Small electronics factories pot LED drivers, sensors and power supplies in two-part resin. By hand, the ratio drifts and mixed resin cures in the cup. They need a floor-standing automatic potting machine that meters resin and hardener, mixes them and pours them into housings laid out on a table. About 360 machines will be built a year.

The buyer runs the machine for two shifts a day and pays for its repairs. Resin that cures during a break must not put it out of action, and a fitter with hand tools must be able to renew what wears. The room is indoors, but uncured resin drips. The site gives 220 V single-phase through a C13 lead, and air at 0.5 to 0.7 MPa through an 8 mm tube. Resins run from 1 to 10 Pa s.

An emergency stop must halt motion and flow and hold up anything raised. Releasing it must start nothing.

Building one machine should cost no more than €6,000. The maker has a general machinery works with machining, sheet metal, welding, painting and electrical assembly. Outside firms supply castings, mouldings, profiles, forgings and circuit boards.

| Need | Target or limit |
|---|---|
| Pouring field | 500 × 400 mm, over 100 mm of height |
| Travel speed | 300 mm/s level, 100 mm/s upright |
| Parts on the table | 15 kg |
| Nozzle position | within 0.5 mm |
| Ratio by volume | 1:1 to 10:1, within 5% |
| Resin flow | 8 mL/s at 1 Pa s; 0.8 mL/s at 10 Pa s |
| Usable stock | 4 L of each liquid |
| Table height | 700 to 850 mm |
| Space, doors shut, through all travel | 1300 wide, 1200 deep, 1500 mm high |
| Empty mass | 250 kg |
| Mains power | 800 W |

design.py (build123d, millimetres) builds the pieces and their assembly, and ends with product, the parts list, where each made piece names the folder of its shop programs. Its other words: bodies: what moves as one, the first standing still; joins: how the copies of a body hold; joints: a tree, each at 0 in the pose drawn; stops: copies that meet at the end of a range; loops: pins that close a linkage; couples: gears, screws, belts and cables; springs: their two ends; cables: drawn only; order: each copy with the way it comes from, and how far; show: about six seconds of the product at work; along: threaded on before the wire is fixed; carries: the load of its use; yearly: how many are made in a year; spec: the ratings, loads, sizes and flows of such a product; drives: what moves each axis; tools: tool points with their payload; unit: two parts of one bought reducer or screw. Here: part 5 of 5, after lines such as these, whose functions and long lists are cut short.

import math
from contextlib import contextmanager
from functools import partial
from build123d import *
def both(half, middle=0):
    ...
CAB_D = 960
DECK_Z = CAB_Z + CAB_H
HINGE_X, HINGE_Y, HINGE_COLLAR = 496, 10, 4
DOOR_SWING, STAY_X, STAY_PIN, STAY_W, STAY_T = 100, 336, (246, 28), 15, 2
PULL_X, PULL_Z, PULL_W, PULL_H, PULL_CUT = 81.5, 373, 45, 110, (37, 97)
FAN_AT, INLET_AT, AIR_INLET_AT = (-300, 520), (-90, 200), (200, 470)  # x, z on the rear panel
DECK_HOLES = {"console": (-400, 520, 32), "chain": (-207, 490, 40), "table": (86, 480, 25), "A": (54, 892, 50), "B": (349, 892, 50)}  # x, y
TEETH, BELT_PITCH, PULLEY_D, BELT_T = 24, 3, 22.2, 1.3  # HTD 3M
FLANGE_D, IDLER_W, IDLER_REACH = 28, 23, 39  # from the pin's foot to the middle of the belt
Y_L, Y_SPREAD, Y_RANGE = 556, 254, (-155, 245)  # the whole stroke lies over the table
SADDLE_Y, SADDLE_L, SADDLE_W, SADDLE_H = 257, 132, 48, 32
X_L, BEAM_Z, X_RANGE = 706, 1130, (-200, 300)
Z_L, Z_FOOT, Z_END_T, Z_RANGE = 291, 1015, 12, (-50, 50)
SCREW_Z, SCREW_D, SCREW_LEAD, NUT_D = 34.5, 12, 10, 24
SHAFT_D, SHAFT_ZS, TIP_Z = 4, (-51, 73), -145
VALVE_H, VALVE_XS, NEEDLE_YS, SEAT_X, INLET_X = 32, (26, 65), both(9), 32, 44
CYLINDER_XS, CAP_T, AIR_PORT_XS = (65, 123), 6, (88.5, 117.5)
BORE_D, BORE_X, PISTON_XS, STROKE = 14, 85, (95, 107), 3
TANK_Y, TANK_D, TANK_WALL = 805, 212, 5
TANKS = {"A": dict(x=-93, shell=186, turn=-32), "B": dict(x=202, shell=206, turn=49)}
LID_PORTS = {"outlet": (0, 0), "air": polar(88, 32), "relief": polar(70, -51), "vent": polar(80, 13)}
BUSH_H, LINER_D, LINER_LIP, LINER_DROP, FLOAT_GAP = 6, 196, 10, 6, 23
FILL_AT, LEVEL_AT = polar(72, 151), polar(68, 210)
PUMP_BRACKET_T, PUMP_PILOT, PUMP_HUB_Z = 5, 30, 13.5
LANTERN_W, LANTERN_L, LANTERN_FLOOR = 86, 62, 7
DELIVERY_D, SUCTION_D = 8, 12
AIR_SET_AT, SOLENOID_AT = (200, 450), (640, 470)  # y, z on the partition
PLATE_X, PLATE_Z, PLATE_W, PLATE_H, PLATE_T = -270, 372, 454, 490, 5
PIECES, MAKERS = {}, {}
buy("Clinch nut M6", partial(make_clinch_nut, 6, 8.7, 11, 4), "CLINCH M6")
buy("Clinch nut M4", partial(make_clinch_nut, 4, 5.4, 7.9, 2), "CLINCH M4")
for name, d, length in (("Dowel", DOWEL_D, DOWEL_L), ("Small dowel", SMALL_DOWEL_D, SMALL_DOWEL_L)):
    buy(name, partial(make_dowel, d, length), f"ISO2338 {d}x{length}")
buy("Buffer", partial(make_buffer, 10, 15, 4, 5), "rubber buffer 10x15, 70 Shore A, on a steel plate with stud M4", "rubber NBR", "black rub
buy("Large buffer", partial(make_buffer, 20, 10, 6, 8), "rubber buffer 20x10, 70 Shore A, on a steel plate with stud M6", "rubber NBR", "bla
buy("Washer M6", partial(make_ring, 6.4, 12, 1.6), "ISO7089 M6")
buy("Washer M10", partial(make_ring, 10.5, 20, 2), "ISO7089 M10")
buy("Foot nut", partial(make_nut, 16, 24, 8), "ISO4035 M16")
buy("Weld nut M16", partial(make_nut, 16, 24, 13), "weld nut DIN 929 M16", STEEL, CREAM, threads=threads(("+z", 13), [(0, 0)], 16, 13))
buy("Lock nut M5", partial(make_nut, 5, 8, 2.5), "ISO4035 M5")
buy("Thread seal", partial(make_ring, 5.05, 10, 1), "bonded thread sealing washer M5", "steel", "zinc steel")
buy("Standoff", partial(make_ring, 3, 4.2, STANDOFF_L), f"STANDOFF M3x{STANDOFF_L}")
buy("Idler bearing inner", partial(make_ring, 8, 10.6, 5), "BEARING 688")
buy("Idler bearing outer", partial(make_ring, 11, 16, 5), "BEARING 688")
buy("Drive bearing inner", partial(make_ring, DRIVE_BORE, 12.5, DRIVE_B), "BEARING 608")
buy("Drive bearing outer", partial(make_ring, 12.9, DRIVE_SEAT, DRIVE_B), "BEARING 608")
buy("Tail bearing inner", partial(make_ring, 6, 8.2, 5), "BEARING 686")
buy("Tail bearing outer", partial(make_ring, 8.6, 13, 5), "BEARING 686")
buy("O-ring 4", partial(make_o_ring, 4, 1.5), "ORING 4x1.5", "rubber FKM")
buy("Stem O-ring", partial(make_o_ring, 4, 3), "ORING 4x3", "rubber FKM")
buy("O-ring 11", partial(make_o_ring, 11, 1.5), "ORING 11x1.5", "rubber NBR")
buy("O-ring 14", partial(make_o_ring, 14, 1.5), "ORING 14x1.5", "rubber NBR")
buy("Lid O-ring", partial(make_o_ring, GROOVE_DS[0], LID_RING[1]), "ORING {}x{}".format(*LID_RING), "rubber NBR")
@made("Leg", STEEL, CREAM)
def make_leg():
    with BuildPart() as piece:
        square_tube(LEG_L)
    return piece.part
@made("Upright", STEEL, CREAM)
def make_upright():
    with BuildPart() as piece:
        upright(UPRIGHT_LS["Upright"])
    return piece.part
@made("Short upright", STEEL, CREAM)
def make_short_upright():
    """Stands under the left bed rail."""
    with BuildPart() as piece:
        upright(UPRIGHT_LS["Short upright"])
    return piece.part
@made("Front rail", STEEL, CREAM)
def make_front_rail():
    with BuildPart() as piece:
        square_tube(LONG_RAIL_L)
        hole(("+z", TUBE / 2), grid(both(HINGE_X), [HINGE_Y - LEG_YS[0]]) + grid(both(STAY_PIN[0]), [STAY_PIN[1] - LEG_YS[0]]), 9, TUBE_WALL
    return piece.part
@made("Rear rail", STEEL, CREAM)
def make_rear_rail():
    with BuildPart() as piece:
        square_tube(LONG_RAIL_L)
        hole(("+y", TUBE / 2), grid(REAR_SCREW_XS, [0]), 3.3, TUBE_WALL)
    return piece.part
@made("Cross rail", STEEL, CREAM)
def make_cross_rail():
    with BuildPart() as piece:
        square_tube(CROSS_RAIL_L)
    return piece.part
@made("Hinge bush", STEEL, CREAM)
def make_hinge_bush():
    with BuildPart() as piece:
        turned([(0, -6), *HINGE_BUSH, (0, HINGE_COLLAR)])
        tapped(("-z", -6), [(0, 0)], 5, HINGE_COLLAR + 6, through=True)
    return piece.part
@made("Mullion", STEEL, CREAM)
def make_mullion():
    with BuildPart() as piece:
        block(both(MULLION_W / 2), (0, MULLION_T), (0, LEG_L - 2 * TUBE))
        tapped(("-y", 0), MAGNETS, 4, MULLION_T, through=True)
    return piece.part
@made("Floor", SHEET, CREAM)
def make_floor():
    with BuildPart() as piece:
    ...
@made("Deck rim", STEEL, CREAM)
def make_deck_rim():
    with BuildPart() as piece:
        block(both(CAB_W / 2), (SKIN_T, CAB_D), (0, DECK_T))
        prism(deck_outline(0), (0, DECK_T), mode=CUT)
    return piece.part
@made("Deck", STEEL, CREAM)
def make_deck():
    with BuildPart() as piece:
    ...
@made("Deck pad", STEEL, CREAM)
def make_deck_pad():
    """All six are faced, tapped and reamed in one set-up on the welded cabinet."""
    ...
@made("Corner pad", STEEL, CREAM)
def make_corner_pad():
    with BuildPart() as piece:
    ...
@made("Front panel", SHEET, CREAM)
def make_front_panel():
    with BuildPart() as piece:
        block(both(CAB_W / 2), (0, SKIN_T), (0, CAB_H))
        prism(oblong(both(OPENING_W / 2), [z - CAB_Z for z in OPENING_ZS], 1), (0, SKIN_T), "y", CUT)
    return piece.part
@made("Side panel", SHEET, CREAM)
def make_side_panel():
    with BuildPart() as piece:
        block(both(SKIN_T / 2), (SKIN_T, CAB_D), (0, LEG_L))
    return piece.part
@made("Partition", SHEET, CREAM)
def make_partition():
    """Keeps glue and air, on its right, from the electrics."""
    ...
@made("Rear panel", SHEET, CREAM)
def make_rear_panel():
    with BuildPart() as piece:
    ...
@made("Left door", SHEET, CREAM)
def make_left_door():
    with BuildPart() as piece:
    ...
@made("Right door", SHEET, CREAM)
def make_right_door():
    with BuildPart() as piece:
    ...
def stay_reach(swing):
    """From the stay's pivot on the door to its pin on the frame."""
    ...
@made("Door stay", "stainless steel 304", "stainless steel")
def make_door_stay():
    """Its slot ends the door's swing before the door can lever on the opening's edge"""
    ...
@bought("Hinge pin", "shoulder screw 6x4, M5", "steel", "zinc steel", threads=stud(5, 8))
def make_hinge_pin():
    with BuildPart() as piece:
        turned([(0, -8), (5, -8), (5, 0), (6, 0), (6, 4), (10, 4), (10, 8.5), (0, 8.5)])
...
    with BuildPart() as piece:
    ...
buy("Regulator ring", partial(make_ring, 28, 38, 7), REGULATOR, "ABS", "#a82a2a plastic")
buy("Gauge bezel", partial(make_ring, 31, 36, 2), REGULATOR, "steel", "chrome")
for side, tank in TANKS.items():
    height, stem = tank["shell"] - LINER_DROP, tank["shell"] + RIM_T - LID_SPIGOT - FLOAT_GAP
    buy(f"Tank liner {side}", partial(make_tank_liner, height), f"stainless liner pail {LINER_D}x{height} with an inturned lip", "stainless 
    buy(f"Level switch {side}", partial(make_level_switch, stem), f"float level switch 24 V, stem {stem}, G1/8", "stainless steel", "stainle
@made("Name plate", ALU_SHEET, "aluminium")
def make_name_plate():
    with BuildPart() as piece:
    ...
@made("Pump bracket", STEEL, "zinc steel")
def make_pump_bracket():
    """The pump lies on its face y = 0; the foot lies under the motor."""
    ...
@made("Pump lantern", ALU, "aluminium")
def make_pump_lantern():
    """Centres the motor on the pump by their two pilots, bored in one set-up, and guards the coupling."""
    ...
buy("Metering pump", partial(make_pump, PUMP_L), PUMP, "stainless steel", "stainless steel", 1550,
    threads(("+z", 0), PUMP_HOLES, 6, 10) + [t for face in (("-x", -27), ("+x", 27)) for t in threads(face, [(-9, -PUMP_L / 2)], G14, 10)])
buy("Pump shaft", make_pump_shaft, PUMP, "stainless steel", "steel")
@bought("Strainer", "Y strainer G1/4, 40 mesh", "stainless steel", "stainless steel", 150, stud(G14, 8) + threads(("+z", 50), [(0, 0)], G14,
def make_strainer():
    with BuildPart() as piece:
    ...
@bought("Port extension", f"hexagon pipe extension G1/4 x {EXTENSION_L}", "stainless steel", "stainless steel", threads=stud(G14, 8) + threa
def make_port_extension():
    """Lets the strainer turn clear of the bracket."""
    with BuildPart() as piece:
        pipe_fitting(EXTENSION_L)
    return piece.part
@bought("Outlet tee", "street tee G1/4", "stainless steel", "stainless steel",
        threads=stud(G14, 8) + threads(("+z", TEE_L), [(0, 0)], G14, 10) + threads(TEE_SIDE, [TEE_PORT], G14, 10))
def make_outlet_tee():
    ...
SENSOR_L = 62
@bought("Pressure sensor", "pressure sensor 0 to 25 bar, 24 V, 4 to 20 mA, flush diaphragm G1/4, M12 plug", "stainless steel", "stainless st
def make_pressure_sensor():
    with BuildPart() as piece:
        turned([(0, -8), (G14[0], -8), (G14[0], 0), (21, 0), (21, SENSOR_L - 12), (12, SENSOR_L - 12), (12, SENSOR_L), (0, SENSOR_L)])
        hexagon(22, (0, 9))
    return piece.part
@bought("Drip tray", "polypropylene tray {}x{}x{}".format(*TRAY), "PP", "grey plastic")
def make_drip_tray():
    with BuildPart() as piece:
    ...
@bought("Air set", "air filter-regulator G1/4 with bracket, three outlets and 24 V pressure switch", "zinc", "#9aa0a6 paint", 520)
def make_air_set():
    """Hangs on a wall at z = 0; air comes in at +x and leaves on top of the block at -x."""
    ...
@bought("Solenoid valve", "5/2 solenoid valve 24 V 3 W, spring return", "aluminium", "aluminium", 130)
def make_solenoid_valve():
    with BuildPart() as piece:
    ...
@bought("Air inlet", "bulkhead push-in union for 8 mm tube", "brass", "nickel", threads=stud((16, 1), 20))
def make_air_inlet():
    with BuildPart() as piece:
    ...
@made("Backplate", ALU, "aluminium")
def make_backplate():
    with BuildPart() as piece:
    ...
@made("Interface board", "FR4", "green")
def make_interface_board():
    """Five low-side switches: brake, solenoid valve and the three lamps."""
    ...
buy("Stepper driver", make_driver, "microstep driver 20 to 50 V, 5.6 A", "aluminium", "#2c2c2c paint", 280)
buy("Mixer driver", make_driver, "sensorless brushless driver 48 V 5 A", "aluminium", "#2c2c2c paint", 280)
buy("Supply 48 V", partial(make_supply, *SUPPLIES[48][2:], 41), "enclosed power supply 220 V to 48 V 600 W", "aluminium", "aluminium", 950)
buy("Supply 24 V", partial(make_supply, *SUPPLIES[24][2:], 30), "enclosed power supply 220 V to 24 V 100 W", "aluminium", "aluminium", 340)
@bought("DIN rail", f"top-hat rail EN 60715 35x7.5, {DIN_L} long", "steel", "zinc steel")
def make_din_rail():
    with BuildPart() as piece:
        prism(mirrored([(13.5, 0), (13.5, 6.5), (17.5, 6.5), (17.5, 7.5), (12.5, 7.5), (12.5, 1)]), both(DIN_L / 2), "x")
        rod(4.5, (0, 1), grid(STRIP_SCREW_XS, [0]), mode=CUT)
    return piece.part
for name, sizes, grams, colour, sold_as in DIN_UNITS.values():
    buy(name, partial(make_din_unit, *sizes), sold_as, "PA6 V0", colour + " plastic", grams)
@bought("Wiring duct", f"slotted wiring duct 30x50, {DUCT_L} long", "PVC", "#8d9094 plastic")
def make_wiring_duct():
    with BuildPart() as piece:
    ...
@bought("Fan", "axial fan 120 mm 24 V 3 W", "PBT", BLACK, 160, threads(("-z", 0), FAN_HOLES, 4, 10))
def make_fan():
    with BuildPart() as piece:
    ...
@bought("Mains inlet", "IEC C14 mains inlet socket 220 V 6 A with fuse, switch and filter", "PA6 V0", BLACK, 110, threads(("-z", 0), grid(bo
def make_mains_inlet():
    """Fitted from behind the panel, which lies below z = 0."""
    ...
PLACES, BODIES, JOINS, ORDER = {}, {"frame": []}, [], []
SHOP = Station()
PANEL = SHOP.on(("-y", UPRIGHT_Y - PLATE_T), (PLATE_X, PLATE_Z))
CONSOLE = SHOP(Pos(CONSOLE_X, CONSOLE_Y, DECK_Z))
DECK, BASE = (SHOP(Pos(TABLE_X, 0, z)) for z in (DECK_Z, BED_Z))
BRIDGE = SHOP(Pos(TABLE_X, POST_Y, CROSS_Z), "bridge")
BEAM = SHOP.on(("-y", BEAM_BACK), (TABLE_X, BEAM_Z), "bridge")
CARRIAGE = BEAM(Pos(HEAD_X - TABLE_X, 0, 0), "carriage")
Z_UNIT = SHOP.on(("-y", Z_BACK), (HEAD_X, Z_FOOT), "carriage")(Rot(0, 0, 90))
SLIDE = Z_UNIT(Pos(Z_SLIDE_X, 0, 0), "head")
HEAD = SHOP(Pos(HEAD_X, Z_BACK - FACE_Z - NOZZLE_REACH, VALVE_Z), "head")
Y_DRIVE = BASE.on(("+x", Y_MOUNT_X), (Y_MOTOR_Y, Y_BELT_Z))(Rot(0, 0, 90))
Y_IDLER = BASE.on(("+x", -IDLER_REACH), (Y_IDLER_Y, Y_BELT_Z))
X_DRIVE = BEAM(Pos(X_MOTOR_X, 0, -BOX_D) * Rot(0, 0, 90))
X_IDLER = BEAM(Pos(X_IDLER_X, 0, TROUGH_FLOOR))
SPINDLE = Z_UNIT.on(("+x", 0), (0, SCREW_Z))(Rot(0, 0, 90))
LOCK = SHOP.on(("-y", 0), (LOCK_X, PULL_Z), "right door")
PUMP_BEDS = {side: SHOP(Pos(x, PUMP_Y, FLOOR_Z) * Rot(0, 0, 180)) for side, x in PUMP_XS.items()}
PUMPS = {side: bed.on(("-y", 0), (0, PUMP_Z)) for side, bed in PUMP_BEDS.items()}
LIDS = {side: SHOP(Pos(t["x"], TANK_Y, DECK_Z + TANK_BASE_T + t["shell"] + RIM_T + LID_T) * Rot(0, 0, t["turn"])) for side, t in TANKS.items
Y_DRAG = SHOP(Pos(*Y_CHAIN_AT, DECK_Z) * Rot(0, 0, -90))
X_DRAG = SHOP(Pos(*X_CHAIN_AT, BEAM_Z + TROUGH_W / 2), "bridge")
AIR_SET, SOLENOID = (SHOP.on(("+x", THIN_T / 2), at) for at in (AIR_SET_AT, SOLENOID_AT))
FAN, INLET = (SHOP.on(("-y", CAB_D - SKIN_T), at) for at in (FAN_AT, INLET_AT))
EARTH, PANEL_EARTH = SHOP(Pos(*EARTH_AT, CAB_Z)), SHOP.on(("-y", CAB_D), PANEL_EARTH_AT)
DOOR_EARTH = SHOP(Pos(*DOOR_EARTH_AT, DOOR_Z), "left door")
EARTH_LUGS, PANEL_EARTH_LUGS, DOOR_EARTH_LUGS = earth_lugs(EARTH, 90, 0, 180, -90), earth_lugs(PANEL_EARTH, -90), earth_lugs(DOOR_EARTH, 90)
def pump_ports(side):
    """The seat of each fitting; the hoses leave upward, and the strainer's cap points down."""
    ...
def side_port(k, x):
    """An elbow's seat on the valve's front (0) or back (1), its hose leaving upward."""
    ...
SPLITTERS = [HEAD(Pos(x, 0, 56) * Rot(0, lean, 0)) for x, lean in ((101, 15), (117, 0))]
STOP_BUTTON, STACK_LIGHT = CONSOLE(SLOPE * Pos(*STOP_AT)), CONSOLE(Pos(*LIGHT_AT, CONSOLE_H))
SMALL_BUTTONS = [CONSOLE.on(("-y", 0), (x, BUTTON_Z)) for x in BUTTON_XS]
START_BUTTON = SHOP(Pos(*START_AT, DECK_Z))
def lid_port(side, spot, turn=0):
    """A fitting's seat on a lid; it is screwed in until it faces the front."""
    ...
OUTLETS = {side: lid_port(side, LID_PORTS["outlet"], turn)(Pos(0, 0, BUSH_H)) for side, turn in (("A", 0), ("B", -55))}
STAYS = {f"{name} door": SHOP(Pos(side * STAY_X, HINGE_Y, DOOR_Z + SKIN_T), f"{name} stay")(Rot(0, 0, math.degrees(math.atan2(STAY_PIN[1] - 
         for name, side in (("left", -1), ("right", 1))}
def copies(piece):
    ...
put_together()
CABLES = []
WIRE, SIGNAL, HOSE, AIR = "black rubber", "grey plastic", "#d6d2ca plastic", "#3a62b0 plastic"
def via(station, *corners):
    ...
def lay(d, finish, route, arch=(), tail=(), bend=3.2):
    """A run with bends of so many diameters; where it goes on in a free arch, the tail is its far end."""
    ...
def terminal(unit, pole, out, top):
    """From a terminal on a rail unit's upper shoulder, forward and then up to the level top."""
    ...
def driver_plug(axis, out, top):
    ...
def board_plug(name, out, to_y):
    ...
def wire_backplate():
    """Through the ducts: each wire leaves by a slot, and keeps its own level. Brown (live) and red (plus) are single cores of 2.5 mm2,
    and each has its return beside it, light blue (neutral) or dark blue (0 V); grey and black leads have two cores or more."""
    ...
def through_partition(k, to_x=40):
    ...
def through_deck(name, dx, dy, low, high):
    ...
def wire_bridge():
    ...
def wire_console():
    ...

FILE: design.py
def plumb():
    """The suction hoses are convoluted, braided PTFE, 12 x 9. The delivery hoses are PA12, 8 x 6, good for 19 bar;
    they lie free from the deck's grommets on, which gives the slack for all three axes."""
    elbow = lambda seat, body, reach, out: via(seat, (0, reach - 4, body), (0, out, body))
    air_outlet = lambda k, top: via(AIR_SET, (-29 - 13 * k, 12, 45), (-29 - 13 * k, top - AIR_SET_AT[1], 45))
    riding, low, lane = SHOP(body="head"), DECK_Z + 21, TANK_Y + 133
    arches = {"A": via(SHOP, (-101, 940, 1084), (-108, 910, 1190), (-99, 830, 1245), (-66, 680, 1274)) + via(riding, (84, 190, 1199), (126, 138, 1151), (166, 124, 1095), (199, 140, 1050)),
              "B": via(SHOP, (175, 938, 1047), (113, 900, 1160), (51, 780, 1226), (11, 600, 1270)) + via(riding, (108, 215, 1228), (159, 196, 1196), (208, 205, 1150), (216, 214, 1065))}
    for k, (side, tank) in enumerate(TANKS.items()):
        ports = pump_ports(side)
        x, top, under = tank["x"], LIDS[side].where(0, 0, 0)[2], partial(through_deck, side)
        behind = (x + 45 * k, lane - 16 * k)
        lay(SUCTION_D, HOSE, elbow(ports["Suction elbow"], 19, 26, 110) + under(4, 0, 380, low)
            + via(SHOP, (*behind, low), (*behind, top + BUSH_H + OUTLET_HOSE_Z)) + via(OUTLETS[side], (0, 55, OUTLET_HOSE_Z), (0, 20, OUTLET_HOSE_Z)))
        lay(DELIVERY_D, HOSE, elbow(ports["Pump elbow"], 17, 26, 100) + via(SHOP, (DECK_HOLES[side][0], 800, 330)) + under(6, 13, 345, low)
            + via(SHOP, (x + 3, lane + 14, low), (x + 3, lane + 14, 935)), arches[side], elbow(side_port(k, INLET_X), 13, 26, 30)[::-1], bend=5)
        air, level = (lid_port(side, spot) for spot in (LID_PORTS["air"], LEVEL_AT))
        (air_x, air_y, _), (level_x, level_y, _), drop = air.where(0, 0, 0), level.where(0, 0, 0), TANK_Y + (87, 131)[k]
        lay(6, AIR, air_outlet(k, 545 + 12 * k) + under(-4, -10, 560, low - 6 * k)
            + via(SHOP, (air_x, drop, low - 6 * k), (air_x, drop, top + REGULATOR_Z + 22), (air_x, air_y + 14, top + REGULATOR_Z + 22)))
        riser = (level_x, x - 32)[k]
        lay(3, WIRE, terminal("controller", 11 + k, 110 + 5 * k, 588) + through_partition(k) + under(2, -19, 615, low - 3)
            + via(SHOP, (x + 30, lane - 14, low - 8), (riser, lane - 10, low - 10), (riser, lane - 10, top + 16), (riser, level_y + 30, top + 16), (level_x, level_y, top + 16), (level_x, level_y, top + 2)))
        socket = PUMP_BRACKET_T + LANTERN_L + MOTORS["Pump"][3]
        lay(5, WIRE, driver_plug(side, 60, 608 + 6 * k) + through_partition(5 + k) + via(PUMPS[side], (0, 200, socket), (0, 51, socket)))
        lay(4, SIGNAL, terminal("controller", 14 + k, 112 - 8 * k, 570) + through_partition(8 + k, 50 + 10 * k) + via(ports["Pressure sensor"], (0, 0, SENSOR_L + 60), (0, 0, SENSOR_L)))
        # the valve's two air lines run beside hose B, and each splits for the two pistons
        beside, foot = [(body, p + Vector(7 - 4 * k, -3 + 6 * k, 7)) for body, p in arches["B"][:5]], (TANKS["B"]["x"] + 11, lane + 11 + 5 * k)
        lay(4, HOSE, via(SOLENOID, (40 * k - 20, 14, 9), (40 * k - 20, 110 + 6 * k, 9)) + via(SHOP, (400, 820, 584 + 6 * k)) + through_deck("B", 15 - k, 7 + 5 * k, 590 + 6 * k, low + 3)
            + via(SHOP, (*foot, low + 22), (*foot, 935)),
            beside + via(riding, *[(x, 180 + 6 * k, z) for x, z in AIR_SLEEVE]), via(SPLITTERS[k], (0, 0, 18), (0, 0, 10)))
        for face, y in enumerate(both(4)):
            lay(4, HOSE, via(SPLITTERS[k], (0, y, -10), (0, y, -21)) + elbow(side_port(face, AIR_PORT_XS[k]), 9, 15, 22)[::-1])
    lay(AIR_SLEEVE_D, HOSE, via(riding, *[(x, 183, z) for x, z in AIR_SLEEVE]))  # the sleeve round both air lines
    x, z = AIR_INLET_AT  # the supply hangs in a loop, so the rear panel can be set aside
    lay(8, AIR, via(SHOP, (x, CAB_D - 16, z), (x, CAB_D - 50, z), (x, 780, 150), (x, 640, 150), (x, 480, AIR_SET_AT[1])) + via(AIR_SET, (90, 0, 45), (20, 0, 45)))
    lay(6, AIR, air_outlet(2, 525) + via(SHOP, (125, 200, 525)) + via(SOLENOID, (0, 0, 80), (0, 0, 18)))
    lay(3, WIRE, board_plug("valve", 45, 600 - PLATE_Z) + through_partition(7, 20) + via(SOLENOID, (-50, 50, 11), (-50, 11, 11)))
    lay(3, SIGNAL, terminal("controller", 13, 120, 582) + through_partition(3, 100) + via(AIR_SET, (-41, -27, 100), (-41, -27, 60)))


wire_backplate()
wire_bridge()
wire_console()
plumb()


def joint(name, kind, on, moves, seat, way="+z", **more):
    return {"name": name, "type": kind, "on": on, "moves": moves, "at": seat.where(0, 0, 0), "axis": seat.way(way), **more}


BELT_RATIO = -360 / (TEETH * BELT_PITCH)  # degrees of the pulley for each mm

if __name__ == "__main__":
    assembly = Compound(children=[
        *copies("Floor"),  # Floor
        *copies("Clinch nut M6"),  # Clinch nut M6
        *copies("Earth stud"),  # Earth stud
        *copies("Corner pad"),  # Corner pad
        *copies("Weld nut M16"),  # Weld nut M16
        *copies("Leg"),  # Leg
        *copies("Front rail"),  # Front rail
        *copies("Rear rail"),  # Rear rail
        *copies("Cross rail"),  # Cross rail
        *copies("Hinge bush"),  # Hinge bush
        *copies("Mullion"),  # Mullion
        *copies("Deck pad"),  # Deck pad
        *copies("Upright"),  # Upright
        *copies("Short upright"),  # Short upright
        *copies("Partition"),  # Partition
        *copies("Deck rim"),  # Deck rim
        *copies("Deck"),  # Deck
        *copies("Clinch nut M4"),  # Clinch nut M4
        *copies("Side panel"),  # Side panel
        *copies("Front panel"),  # Front panel
        *copies("Grommet 32x2"),  # Grommet 32x2
        *copies("Grommet 40x2"),  # Grommet 40x2
        *copies("Grommet 25x2"),  # Grommet 25x2
        *copies("Grommet 50x2"),  # Grommet 50x2
        *copies("Grommet 50x1.2"),  # Grommet 50x1.2
        *copies("Castor fork"),  # Castor fork
        *copies("Castor wheel"),  # Castor wheel
        *copies("Cap screw M6x10"),  # Cap screw M6x10
        *copies("Levelling foot"),  # Levelling foot
        *copies("Foot nut"),  # Foot nut
        *copies("Serrated washer"),  # Serrated washer
        *copies("Earth lug"),  # Earth lug
        *copies("Earth nut"),  # Earth nut
        *copies("Backplate"),  # Backplate
        *copies("Standoff"),  # Standoff
        *copies("Interface board"),  # Interface board
        *copies("Button screw M3x6"),  # Button screw M3x6
        *copies("DIN rail"),  # DIN rail
        *copies("Button screw M4x6"),  # Button screw M4x6
        *copies("Wiring duct"),  # Wiring duct
        *copies("Motion controller"),  # Motion controller
        *copies("Safety relay"),  # Safety relay
        *copies("Terminal strip"),  # Terminal strip
        *copies("Contactor"),  # Contactor
        *copies("Breaker"),  # Breaker
        *copies("Stepper driver"),  # Stepper driver
        *copies("Mixer driver"),  # Mixer driver
        *copies("Button screw M4x8"),  # Button screw M4x8
        *copies("Supply 48 V"),  # Supply 48 V
        *copies("Supply 24 V"),  # Supply 24 V
        *copies("Tapping screw 4.2x13"),  # Tapping screw 4.2x13
        *copies("Pump bracket"),  # Pump bracket
        *copies("Metering pump"),  # Metering pump
        *copies("Pump shaft"),  # Pump shaft
        *copies("Pump lantern"),  # Pump lantern
        *copies("Cap screw M6x20"),  # Cap screw M6x20
        *copies("Pump coupling"),  # Pump coupling
        *copies("Pump motor"),  # Pump motor
        *copies("Pump rotor"),  # Pump rotor
        *copies("Cap screw M5x16"),  # Cap screw M5x16
        *copies("Set screw M4x5"),  # Set screw M4x5
        *copies("Port extension"),  # Port extension
        *copies("Strainer"),  # Strainer
        *copies("Suction elbow"),  # Suction elbow
        *copies("Outlet tee"),  # Outlet tee
        *copies("Pump elbow"),  # Pump elbow
        *copies("Pressure sensor"),  # Pressure sensor
        *copies("Cap screw M6x12"),  # Cap screw M6x12
        *copies("Drip tray"),  # Drip tray
        *copies("Air set"),  # Air set
        *copies("Tapping screw 4.2x9.5"),  # Tapping screw 4.2x9.5
        *copies("Solenoid valve"),  # Solenoid valve
        *copies("Tapping screw 4.2x25"),  # Tapping screw 4.2x25
        *copies("Dowel"),  # Dowel
        *copies("Y trough"),  # Y trough
        *copies("Button screw M6x16"),  # Button screw M6x16
        *copies("Y rail"),  # Y rail
        *copies("Cap screw M5x12"),  # Cap screw M5x12
        *copies("Y block"),  # Y block
        *copies("Y saddle"),  # Y saddle
        *copies("Cap screw M5x25"),  # Cap screw M5x25
        *copies("Y idler block"),  # Y idler block
        *copies("Idler pin"),  # Idler pin
        *copies("Idler"),  # Idler
        *copies("Idler bearing outer"),  # Idler bearing outer
        *copies("Idler bearing inner"),  # Idler bearing inner
        *copies("Button screw M5x8"),  # Button screw M5x8
        *copies("Home switch"),  # Home switch
        *copies("Button screw M3x8"),  # Button screw M3x8
        *copies("Front apron"),  # Front apron
        *copies("Large buffer"),  # Large buffer
        *copies("Rear apron"),  # Rear apron
        *copies("Y motor mount"),  # Y motor mount
        *copies("Drive housing"),  # Drive housing
        *copies("Drive shaft"),  # Drive shaft
        *copies("Drive bearing inner"),  # Drive bearing inner
        *copies("Drive bearing outer"),  # Drive bearing outer
        *copies("Drive coupling"),  # Drive coupling
        *copies("Y pulley"),  # Y pulley
        *copies("Y motor"),  # Y motor
        *copies("Y rotor"),  # Y rotor
        *copies("Cap screw M4x60"),  # Cap screw M4x60
        *copies("Y belt"),  # Y belt
        *copies("Cross plate"),  # Cross plate
        *copies("Left post"),  # Left post
        *copies("Right post"),  # Right post
        *copies("Cap screw M8x20"),  # Cap screw M8x20
        *copies("Y clamp block"),  # Y clamp block
        *copies("Cap screw M4x16"),  # Cap screw M4x16
        *copies("Home flag"),  # Home flag
        *copies("Cap screw M6x16"),  # Cap screw M6x16
        *copies("Belt clamp"),  # Belt clamp
        *copies("Cap screw M3x40"),  # Cap screw M3x40
        *copies("Beam"),  # Beam
        *copies("Long lead sleeve"),  # Long lead sleeve
        *copies("X rail"),  # X rail
        *copies("Cap screw M3x12"),  # Cap screw M3x12
        *copies("X block"),  # X block
        *copies("X pulley"),  # X pulley
        *copies("X motor"),  # X motor
        *copies("X rotor"),  # X rotor
        *copies("Washer M6"),  # Washer M6
        *copies("X carriage"),  # X carriage
        *copies("Cap screw M3x6"),  # Cap screw M3x6
        *copies("X belt"),  # X belt
        *copies("Belt shim"),  # Belt shim
        *copies("Cap screw M3x20"),  # Cap screw M3x20
        *copies("Cap screw M5x40"),  # Cap screw M5x40
        *copies("Buffer post 60"),  # Buffer post 60
        *copies("Buffer"),  # Buffer
        *copies("Buffer post 20"),  # Buffer post 20
        *copies("Beam cover"),  # Beam cover
        *copies("Button screw M4x12"),  # Button screw M4x12
        *copies("X yoke"),  # X yoke
        *copies("Cap screw M4x20"),  # Cap screw M4x20
        *copies("Z trough"),  # Z trough
        *copies("Slot grommet"),  # Slot grommet
        *copies("Z rail"),  # Z rail
        *copies("Cap screw M3x8"),  # Cap screw M3x8
        *copies("Z block"),  # Z block
        *copies("Z slide"),  # Z slide
        *copies("Button screw M3x4"),  # Button screw M3x4
        *copies("Ball screw"),  # Ball screw
        *copies("Ball nut"),  # Ball nut
        *copies("Cap screw M3x14"),  # Cap screw M3x14
        *copies("Tail bearing inner"),  # Tail bearing inner
        *copies("Tail bearing outer"),  # Tail bearing outer
        *copies("Thrust block"),  # Thrust block
        *copies("Lead sleeve"),  # Lead sleeve
        *copies("Thrust bearing outer"),  # Thrust bearing outer
        *copies("Thrust bearing inner"),  # Thrust bearing inner
        *copies("Bearing retainer"),  # Bearing retainer
        *copies("Bearing nut"),  # Bearing nut
        *copies("Z coupling"),  # Z coupling
        *copies("Cap screw M3x30"),  # Cap screw M3x30
        *copies("Z motor mount"),  # Z motor mount
        *copies("Z motor"),  # Z motor
        *copies("Z rotor"),  # Z rotor
        *copies("Cap screw M4x12"),  # Cap screw M4x12
        *copies("Z bottom plate"),  # Z bottom plate
        *copies("Z top plate"),  # Z top plate
        *copies("Cap screw M5x20"),  # Cap screw M5x20
        *copies("Adapter plate"),  # Adapter plate
        *copies("Cap screw M5x8"),  # Cap screw M5x8
        *copies("Z cover"),  # Z cover
        *copies("Z yoke"),  # Z yoke
        *copies("Cap screw M5x10"),  # Cap screw M5x10
        *copies("Head plate"),  # Head plate
        *copies("Small dowel"),  # Small dowel
        *copies("Mixer motor mount"),  # Mixer motor mount
        *copies("Mixing block"),  # Mixing block
        *copies("Shaft bush"),  # Shaft bush
        *copies("Shaft seal"),  # Shaft seal
        *copies("Stem O-ring"),  # Stem O-ring
        *copies("Backing ring"),  # Backing ring
        *copies("Gland"),  # Gland
        *copies("Valve body"),  # Valve body
        *copies("Valve seat"),  # Valve seat
        *copies("O-ring 4"),  # O-ring 4
        *copies("Cap screw M4x40"),  # Cap screw M4x40
        *copies("Air cylinder"),  # Air cylinder
        *copies("Piston"),  # Piston
        *copies("O-ring 11"),  # O-ring 11
        *copies("Valve needle"),  # Valve needle
        *copies("Valve spring"),  # Valve spring
        *copies("O-ring 14"),  # O-ring 14
        *copies("Cylinder cap"),  # Cylinder cap
        *copies("Cap screw M4x70"),  # Cap screw M4x70
        *copies("Thread seal"),  # Thread seal
        *copies("Lock nut M5"),  # Lock nut M5
        *copies("Stroke screw"),  # Stroke screw
        *copies("Glue elbow"),  # Glue elbow
        *copies("Air elbow"),  # Air elbow
        *copies("Valve bracket"),  # Valve bracket
        *copies("Cap screw M4x14"),  # Cap screw M4x14
        *copies("Mixer shaft"),  # Mixer shaft
        *copies("Mixer coupling"),  # Mixer coupling
        *copies("Mixer motor cap"),  # Mixer motor cap
        *copies("Mixer motor"),  # Mixer motor
        *copies("Mixer rotor"),  # Mixer rotor
        *copies("Bright cap screw M4x12"),  # Bright cap screw M4x12
        *copies("Mixer tube"),  # Mixer tube
        *copies("Mixing element"),  # Mixing element
        *copies("Mixer nut"),  # Mixer nut
        *copies("Air splitter"),  # Air splitter
        *copies("Cable tie"),  # Cable tie
        *copies("Side skirt"),  # Side skirt
        *copies("Button screw M4x10"),  # Button screw M4x10
        *copies("Table"),  # Table
        *copies("Countersunk screw M4x16"),  # Countersunk screw M4x16
        *copies("Y chain"),  # Y chain
        *copies("Y chain end"),  # Y chain end
        *copies("X chain"),  # X chain
        *copies("X chain end"),  # X chain end
        *copies("Y chain bracket"),  # Y chain bracket
        *copies("Cable clip"),  # Cable clip
        *copies("X chain arm"),  # X chain arm
        *copies("Console hood"),  # Console hood
        *copies("Console left side"),  # Console left side
        *copies("Console right side"),  # Console right side
        *copies("Touch screen"),  # Touch screen
        *copies("Screen glass"),  # Screen glass
        *copies("Screen clamp"),  # Screen clamp
        *copies("Stop button"),  # Stop button
        *copies("Stop mushroom"),  # Stop mushroom
        *copies("Ring nut M22"),  # Ring nut M22
        *copies("Red button"),  # Red button
        *copies("Ring nut M16"),  # Ring nut M16
        *copies("Green button"),  # Green button
        *copies("Light base"),  # Light base
        *copies("Light ring"),  # Light ring
        *copies("Green lens"),  # Green lens
        *copies("Amber lens"),  # Amber lens
        *copies("Red lens"),  # Red lens
        *copies("Light cap"),  # Light cap
        *copies("Console back"),  # Console back
        *copies("Start button"),  # Start button
        *copies("Tank A shell"),  # Tank A shell
        *copies("Tank base"),  # Tank base
        *copies("Tank rim"),  # Tank rim
        *copies("Tank lug"),  # Tank lug
        *copies("Swing bolt"),  # Swing bolt
        *copies("Clevis pin"),  # Clevis pin
        *copies("E-clip"),  # E-clip
        *copies("Name plate"),  # Name plate
        *copies("Tank liner A"),  # Tank liner A
        *copies("Tank lid"),  # Tank lid
        *copies("Lid O-ring"),  # Lid O-ring
        *copies("Level switch A"),  # Level switch A
        *copies("Tank bush"),  # Tank bush
        *copies("Outlet valve"),  # Outlet valve
        *copies("Outlet lever"),  # Outlet lever
        *copies("Dip tube A"),  # Dip tube A
        *copies("Vent cock"),  # Vent cock
        *copies("Relief valve"),  # Relief valve
        *copies("Relief cap"),  # Relief cap
        *copies("Regulator"),  # Regulator
        *copies("Regulator ring"),  # Regulator ring
        *copies("Gauge"),  # Gauge
        *copies("Gauge bezel"),  # Gauge bezel
        *copies("Fill plug"),  # Fill plug
        *copies("Washer M10"),  # Washer M10
        *copies("Ring nut"),  # Ring nut
        *copies("Tank B shell"),  # Tank B shell
        *copies("Tank liner B"),  # Tank liner B
        *copies("Level switch B"),  # Level switch B
        *copies("Dip tube B"),  # Dip tube B
        *copies("Fill valve"),  # Fill valve
        *copies("Fill lever"),  # Fill lever
        *copies("Door magnet"),  # Door magnet
        *copies("Left door"),  # Left door
        *copies("Door stud"),  # Door stud
        *copies("Door pull"),  # Door pull
        *copies("Door stay"),  # Door stay
        *copies("Stay nut"),  # Stay nut
        *copies("Hinge pin"),  # Hinge pin
        *copies("Right door"),  # Right door
        *copies("Lock body"),  # Lock body
        *copies("Lock plug"),  # Lock plug
        *copies("Ring nut M19"),  # Ring nut M19
        *copies("Lock cam"),  # Lock cam
        *copies("Rear panel"),  # Rear panel
        *copies("Fan"),  # Fan
        *copies("Mains inlet"),  # Mains inlet
        *copies("Air inlet"),  # Air inlet
    ])

product = {
    "name": "Two-part potting machine",
    "yearly": 360,
    "pieces": PIECES,
    "bodies": BODIES,
    # Screws on the axes, set screws, hinge pins and the needles' threads take thread locker, and pipe threads sealant; neither is listed
    "joins": JOINS,
    "joints": [
        joint("y", "slide", "frame", "bridge", BASE(Pos(0, SADDLE_Y, 20)), "+y", range=Y_RANGE, flexes="Y chain-1"),
        joint("x", "slide", "bridge", "carriage", CARRIAGE(Pos(0, 0, 15)), "+x", range=X_RANGE, flexes="X chain-1"),
        joint("z", "slide", "carriage", "head", SLIDE(Pos(0, 0, SCREW_Z)), "+x", range=Z_RANGE),
        joint("y motor", "hinge", "frame", "y rotor", Y_DRIVE),
        joint("y idler", "hinge", "frame", "y idler", Y_IDLER(Pos(0, 0, IDLER_REACH))),
        joint("x motor", "hinge", "bridge", "x rotor", X_DRIVE),
        joint("x idler", "hinge", "bridge", "x idler", X_IDLER(Pos(0, 0, IDLER_REACH))),
        joint("z screw", "hinge", "carriage", "z screw", SPINDLE(Pos(0, 0, SHOULDER))),
        joint("mixer", "hinge", "head", "mixer", HEAD),
        *[joint(f"valve {side}", "slide", "head", f"needle {side}", HEAD(Pos(PISTON_XS[0], y, 0)), "+x", range=[0, STROKE]) for side, y in zip("AB", NEEDLE_YS)],
        *[joint(f"pump {side}", "hinge", "frame", f"pump {side} shaft", pump) for side, pump in PUMPS.items()],
        joint("left door", "hinge", "frame", "left door", SHOP(Pos(-HINGE_X, HINGE_Y, PULL_Z)), "-z", range=[0, DOOR_SWING], holds_by="hand", after={"lock": 90, "right door": 90}),
        joint("right door", "hinge", "frame", "right door", SHOP(Pos(HINGE_X, HINGE_Y, PULL_Z)), range=[0, DOOR_SWING], holds_by="hand", after={"lock": 90}),
        *[joint(stay.body, "hinge", leaf, stay.body, stay) for leaf, stay in STAYS.items()],
        joint("lock", "hinge", "right door", "lock", LOCK, range=[0, 90]),
    ],
    "loops": [{"type": "slot", "between": [stay.body, "frame"], "at": stay.where(stay_reach(0), 0, STAY_T / 2), "axis": [0, 0, 1], "along": stay.way("+x")} for stay in STAYS.values()],
    "stops": [{"joint": leaf, "at": DOOR_SWING, "between": [f"Door stay-{k}", f"Hinge pin-{3 * k}"]} for k, leaf in enumerate(STAYS, 1)],
    "couples": [
        {"follows": "y motor", "drive": "y", "ratio": BELT_RATIO, "between": ["Y pulley-1", "Belt clamp-1"], "belt": "Y belt-1"},
        {"follows": "y idler", "drive": "y motor", "between": ["Idler-1", "Y pulley-1"], "belt": "Y belt-1"},
        {"follows": "x motor", "drive": "x", "ratio": BELT_RATIO, "between": ["X pulley-1", "Belt clamp-2"], "belt": "X belt-1"},
        {"follows": "x idler", "drive": "x motor", "between": ["Idler-2", "X pulley-1"], "belt": "X belt-1"},
        {"follows": "z screw", "drive": "z", "ratio": -360 / SCREW_LEAD, "between": ["Ball screw-1", "Ball nut-1"], "unit": True},
    ],
    "springs": [{"copy": f"Valve spring-{k}", "from": ["head", HEAD.where(CYLINDER_XS[1], y, 0)], "to": [f"needle {side}", HEAD.where(PISTON_XS[1], y, 0)]}
                for k, (side, y) in enumerate(zip("AB", NEEDLE_YS), 1)],
    "drives": [
        {"joint": "y", "by": ["Y motor-1", "Y rotor-1"], "rated": 170, "peak": 260, "speed": 300},
        {"joint": "x", "by": ["X motor-1", "X rotor-1"], "rated": 115, "peak": 170, "speed": 300},
        {"joint": "z", "by": ["Z motor-1", "Z rotor-1"], "rated": 400, "peak": 650, "speed": 100, "brake": True},
        {"joint": "mixer", "by": ["Mixer motor-1", "Mixer rotor-1"], "rated": 0.32, "peak": 0.55, "speed": 9000},
        *[{"joint": f"pump {side}", "by": [f"Pump motor-{k}", f"Pump rotor-{k}"], "rated": 3, "peak": 4.5, "speed": 1200} for k, side in enumerate("AB", 1)],
        *[{"joint": f"valve {side}", "by": ["Air cylinder-1", f"Piston-{k}"], "rated": 70, "peak": 95, "speed": 100} for k, side in enumerate("AB", 1)],
    ],
    "tools": [{"on": "Mixer tube-1", "at": HEAD.where(0, 0, TIP_Z), "payload_kg": 5}],
    # Supply rails, and what hangs on them:
    #   220 V 4 A: inlet with fuse and filter > breaker > 24 V supply; breaker > contactor > 48 V supply; earth to the floor's stud, and from there to the terminals, the rear panel and the left door.
    #   48 V 12.5 A, of which the rated loads take 9: supply > terminals > six drivers > Y (4 A), X (3 A), Z (3 A), mixer (3 A) and pump (4 A each) motors, currents a phase, by 4 x 0.5 mm2 cables.
    #   24 V 4 A: supply > terminals > controller, safety relay, interface board, touch screen, pressure sensors and fan.
    #   Controller inputs: the safety relay's signal contact, three home switches, two level switches, two glue pressure sensors, the air pressure switch, four red buttons and the start button.
    #   Controller outputs: step and direction to each driver; by the interface board the Z brake, the solenoid valve and the three lamps.
    #   The stop button opens the safety relay, which drops the contactor and the feed of brake and solenoid: the motors stop, the brake closes and the valve shuts.
    #   The relay's signal contact makes the controller end the program, drop its outputs and light the red lamp.
    #   Releasing the stop starts nothing: the relay closes only on the green reset button, through the contactor's mirror contact, and the controller then wants homing and start.
    #   The glue lines see 16 bar at most: 5 from the tank and 11 across the pump's bypass. The controller slows both pumps together to stay under 11 bar
    #   (10 mL/s of resin at 1 Pa s, 1 mL/s at 10 Pa s), and stops with an alarm when either line leaves its pressure window.
    "cables": CABLES,
    "order": ORDER,
    "show": [
        {"move": {"x": -150, "y": -80, "z": 40}, "seconds": 1},
        {"move": {"z": -30}, "seconds": 0.7},
        {"move": {"valve A": STROKE, "valve B": STROKE}, "seconds": 0.2},
        {"move": {"x": 150, "mixer": 1440, "pump A": 360, "pump B": 360}, "seconds": 1.2},
        {"move": {"y": 200, "mixer": 2520, "pump A": 630, "pump B": 630}, "seconds": 1.1},
        {"move": {"x": -150, "mixer": 3960, "pump A": 990, "pump B": 990}, "seconds": 1.2},
        {"move": {"valve A": 0, "valve B": 0, "z": 40}, "seconds": 0.7},
        {"move": {"x": 0, "y": 0, "z": 0}, "seconds": 0.8},
    ],
    "carries": [{"on": ["Table-1"], "newtons": 150}],
    "spec": {
        "grams": 182000,
        "volts": 220,
        "watts": 800,
        "loads": [{"in": f"Tank {side} shell-1", "bar": 5} for side in TANKS],
        "flows": [{"of": glue, "bar": 16, "in": side_port(k, INLET_X).where(0, 15, 13), "out": HEAD.where(0, 0, TIP_Z + 3),
                   "open": {f"valve {side}": STROKE}, "shut": {f"valve {side}": 0}, "bore": 2} for k, (side, glue) in enumerate((("A", "hardener"), ("B", "resin")))],
    },
}
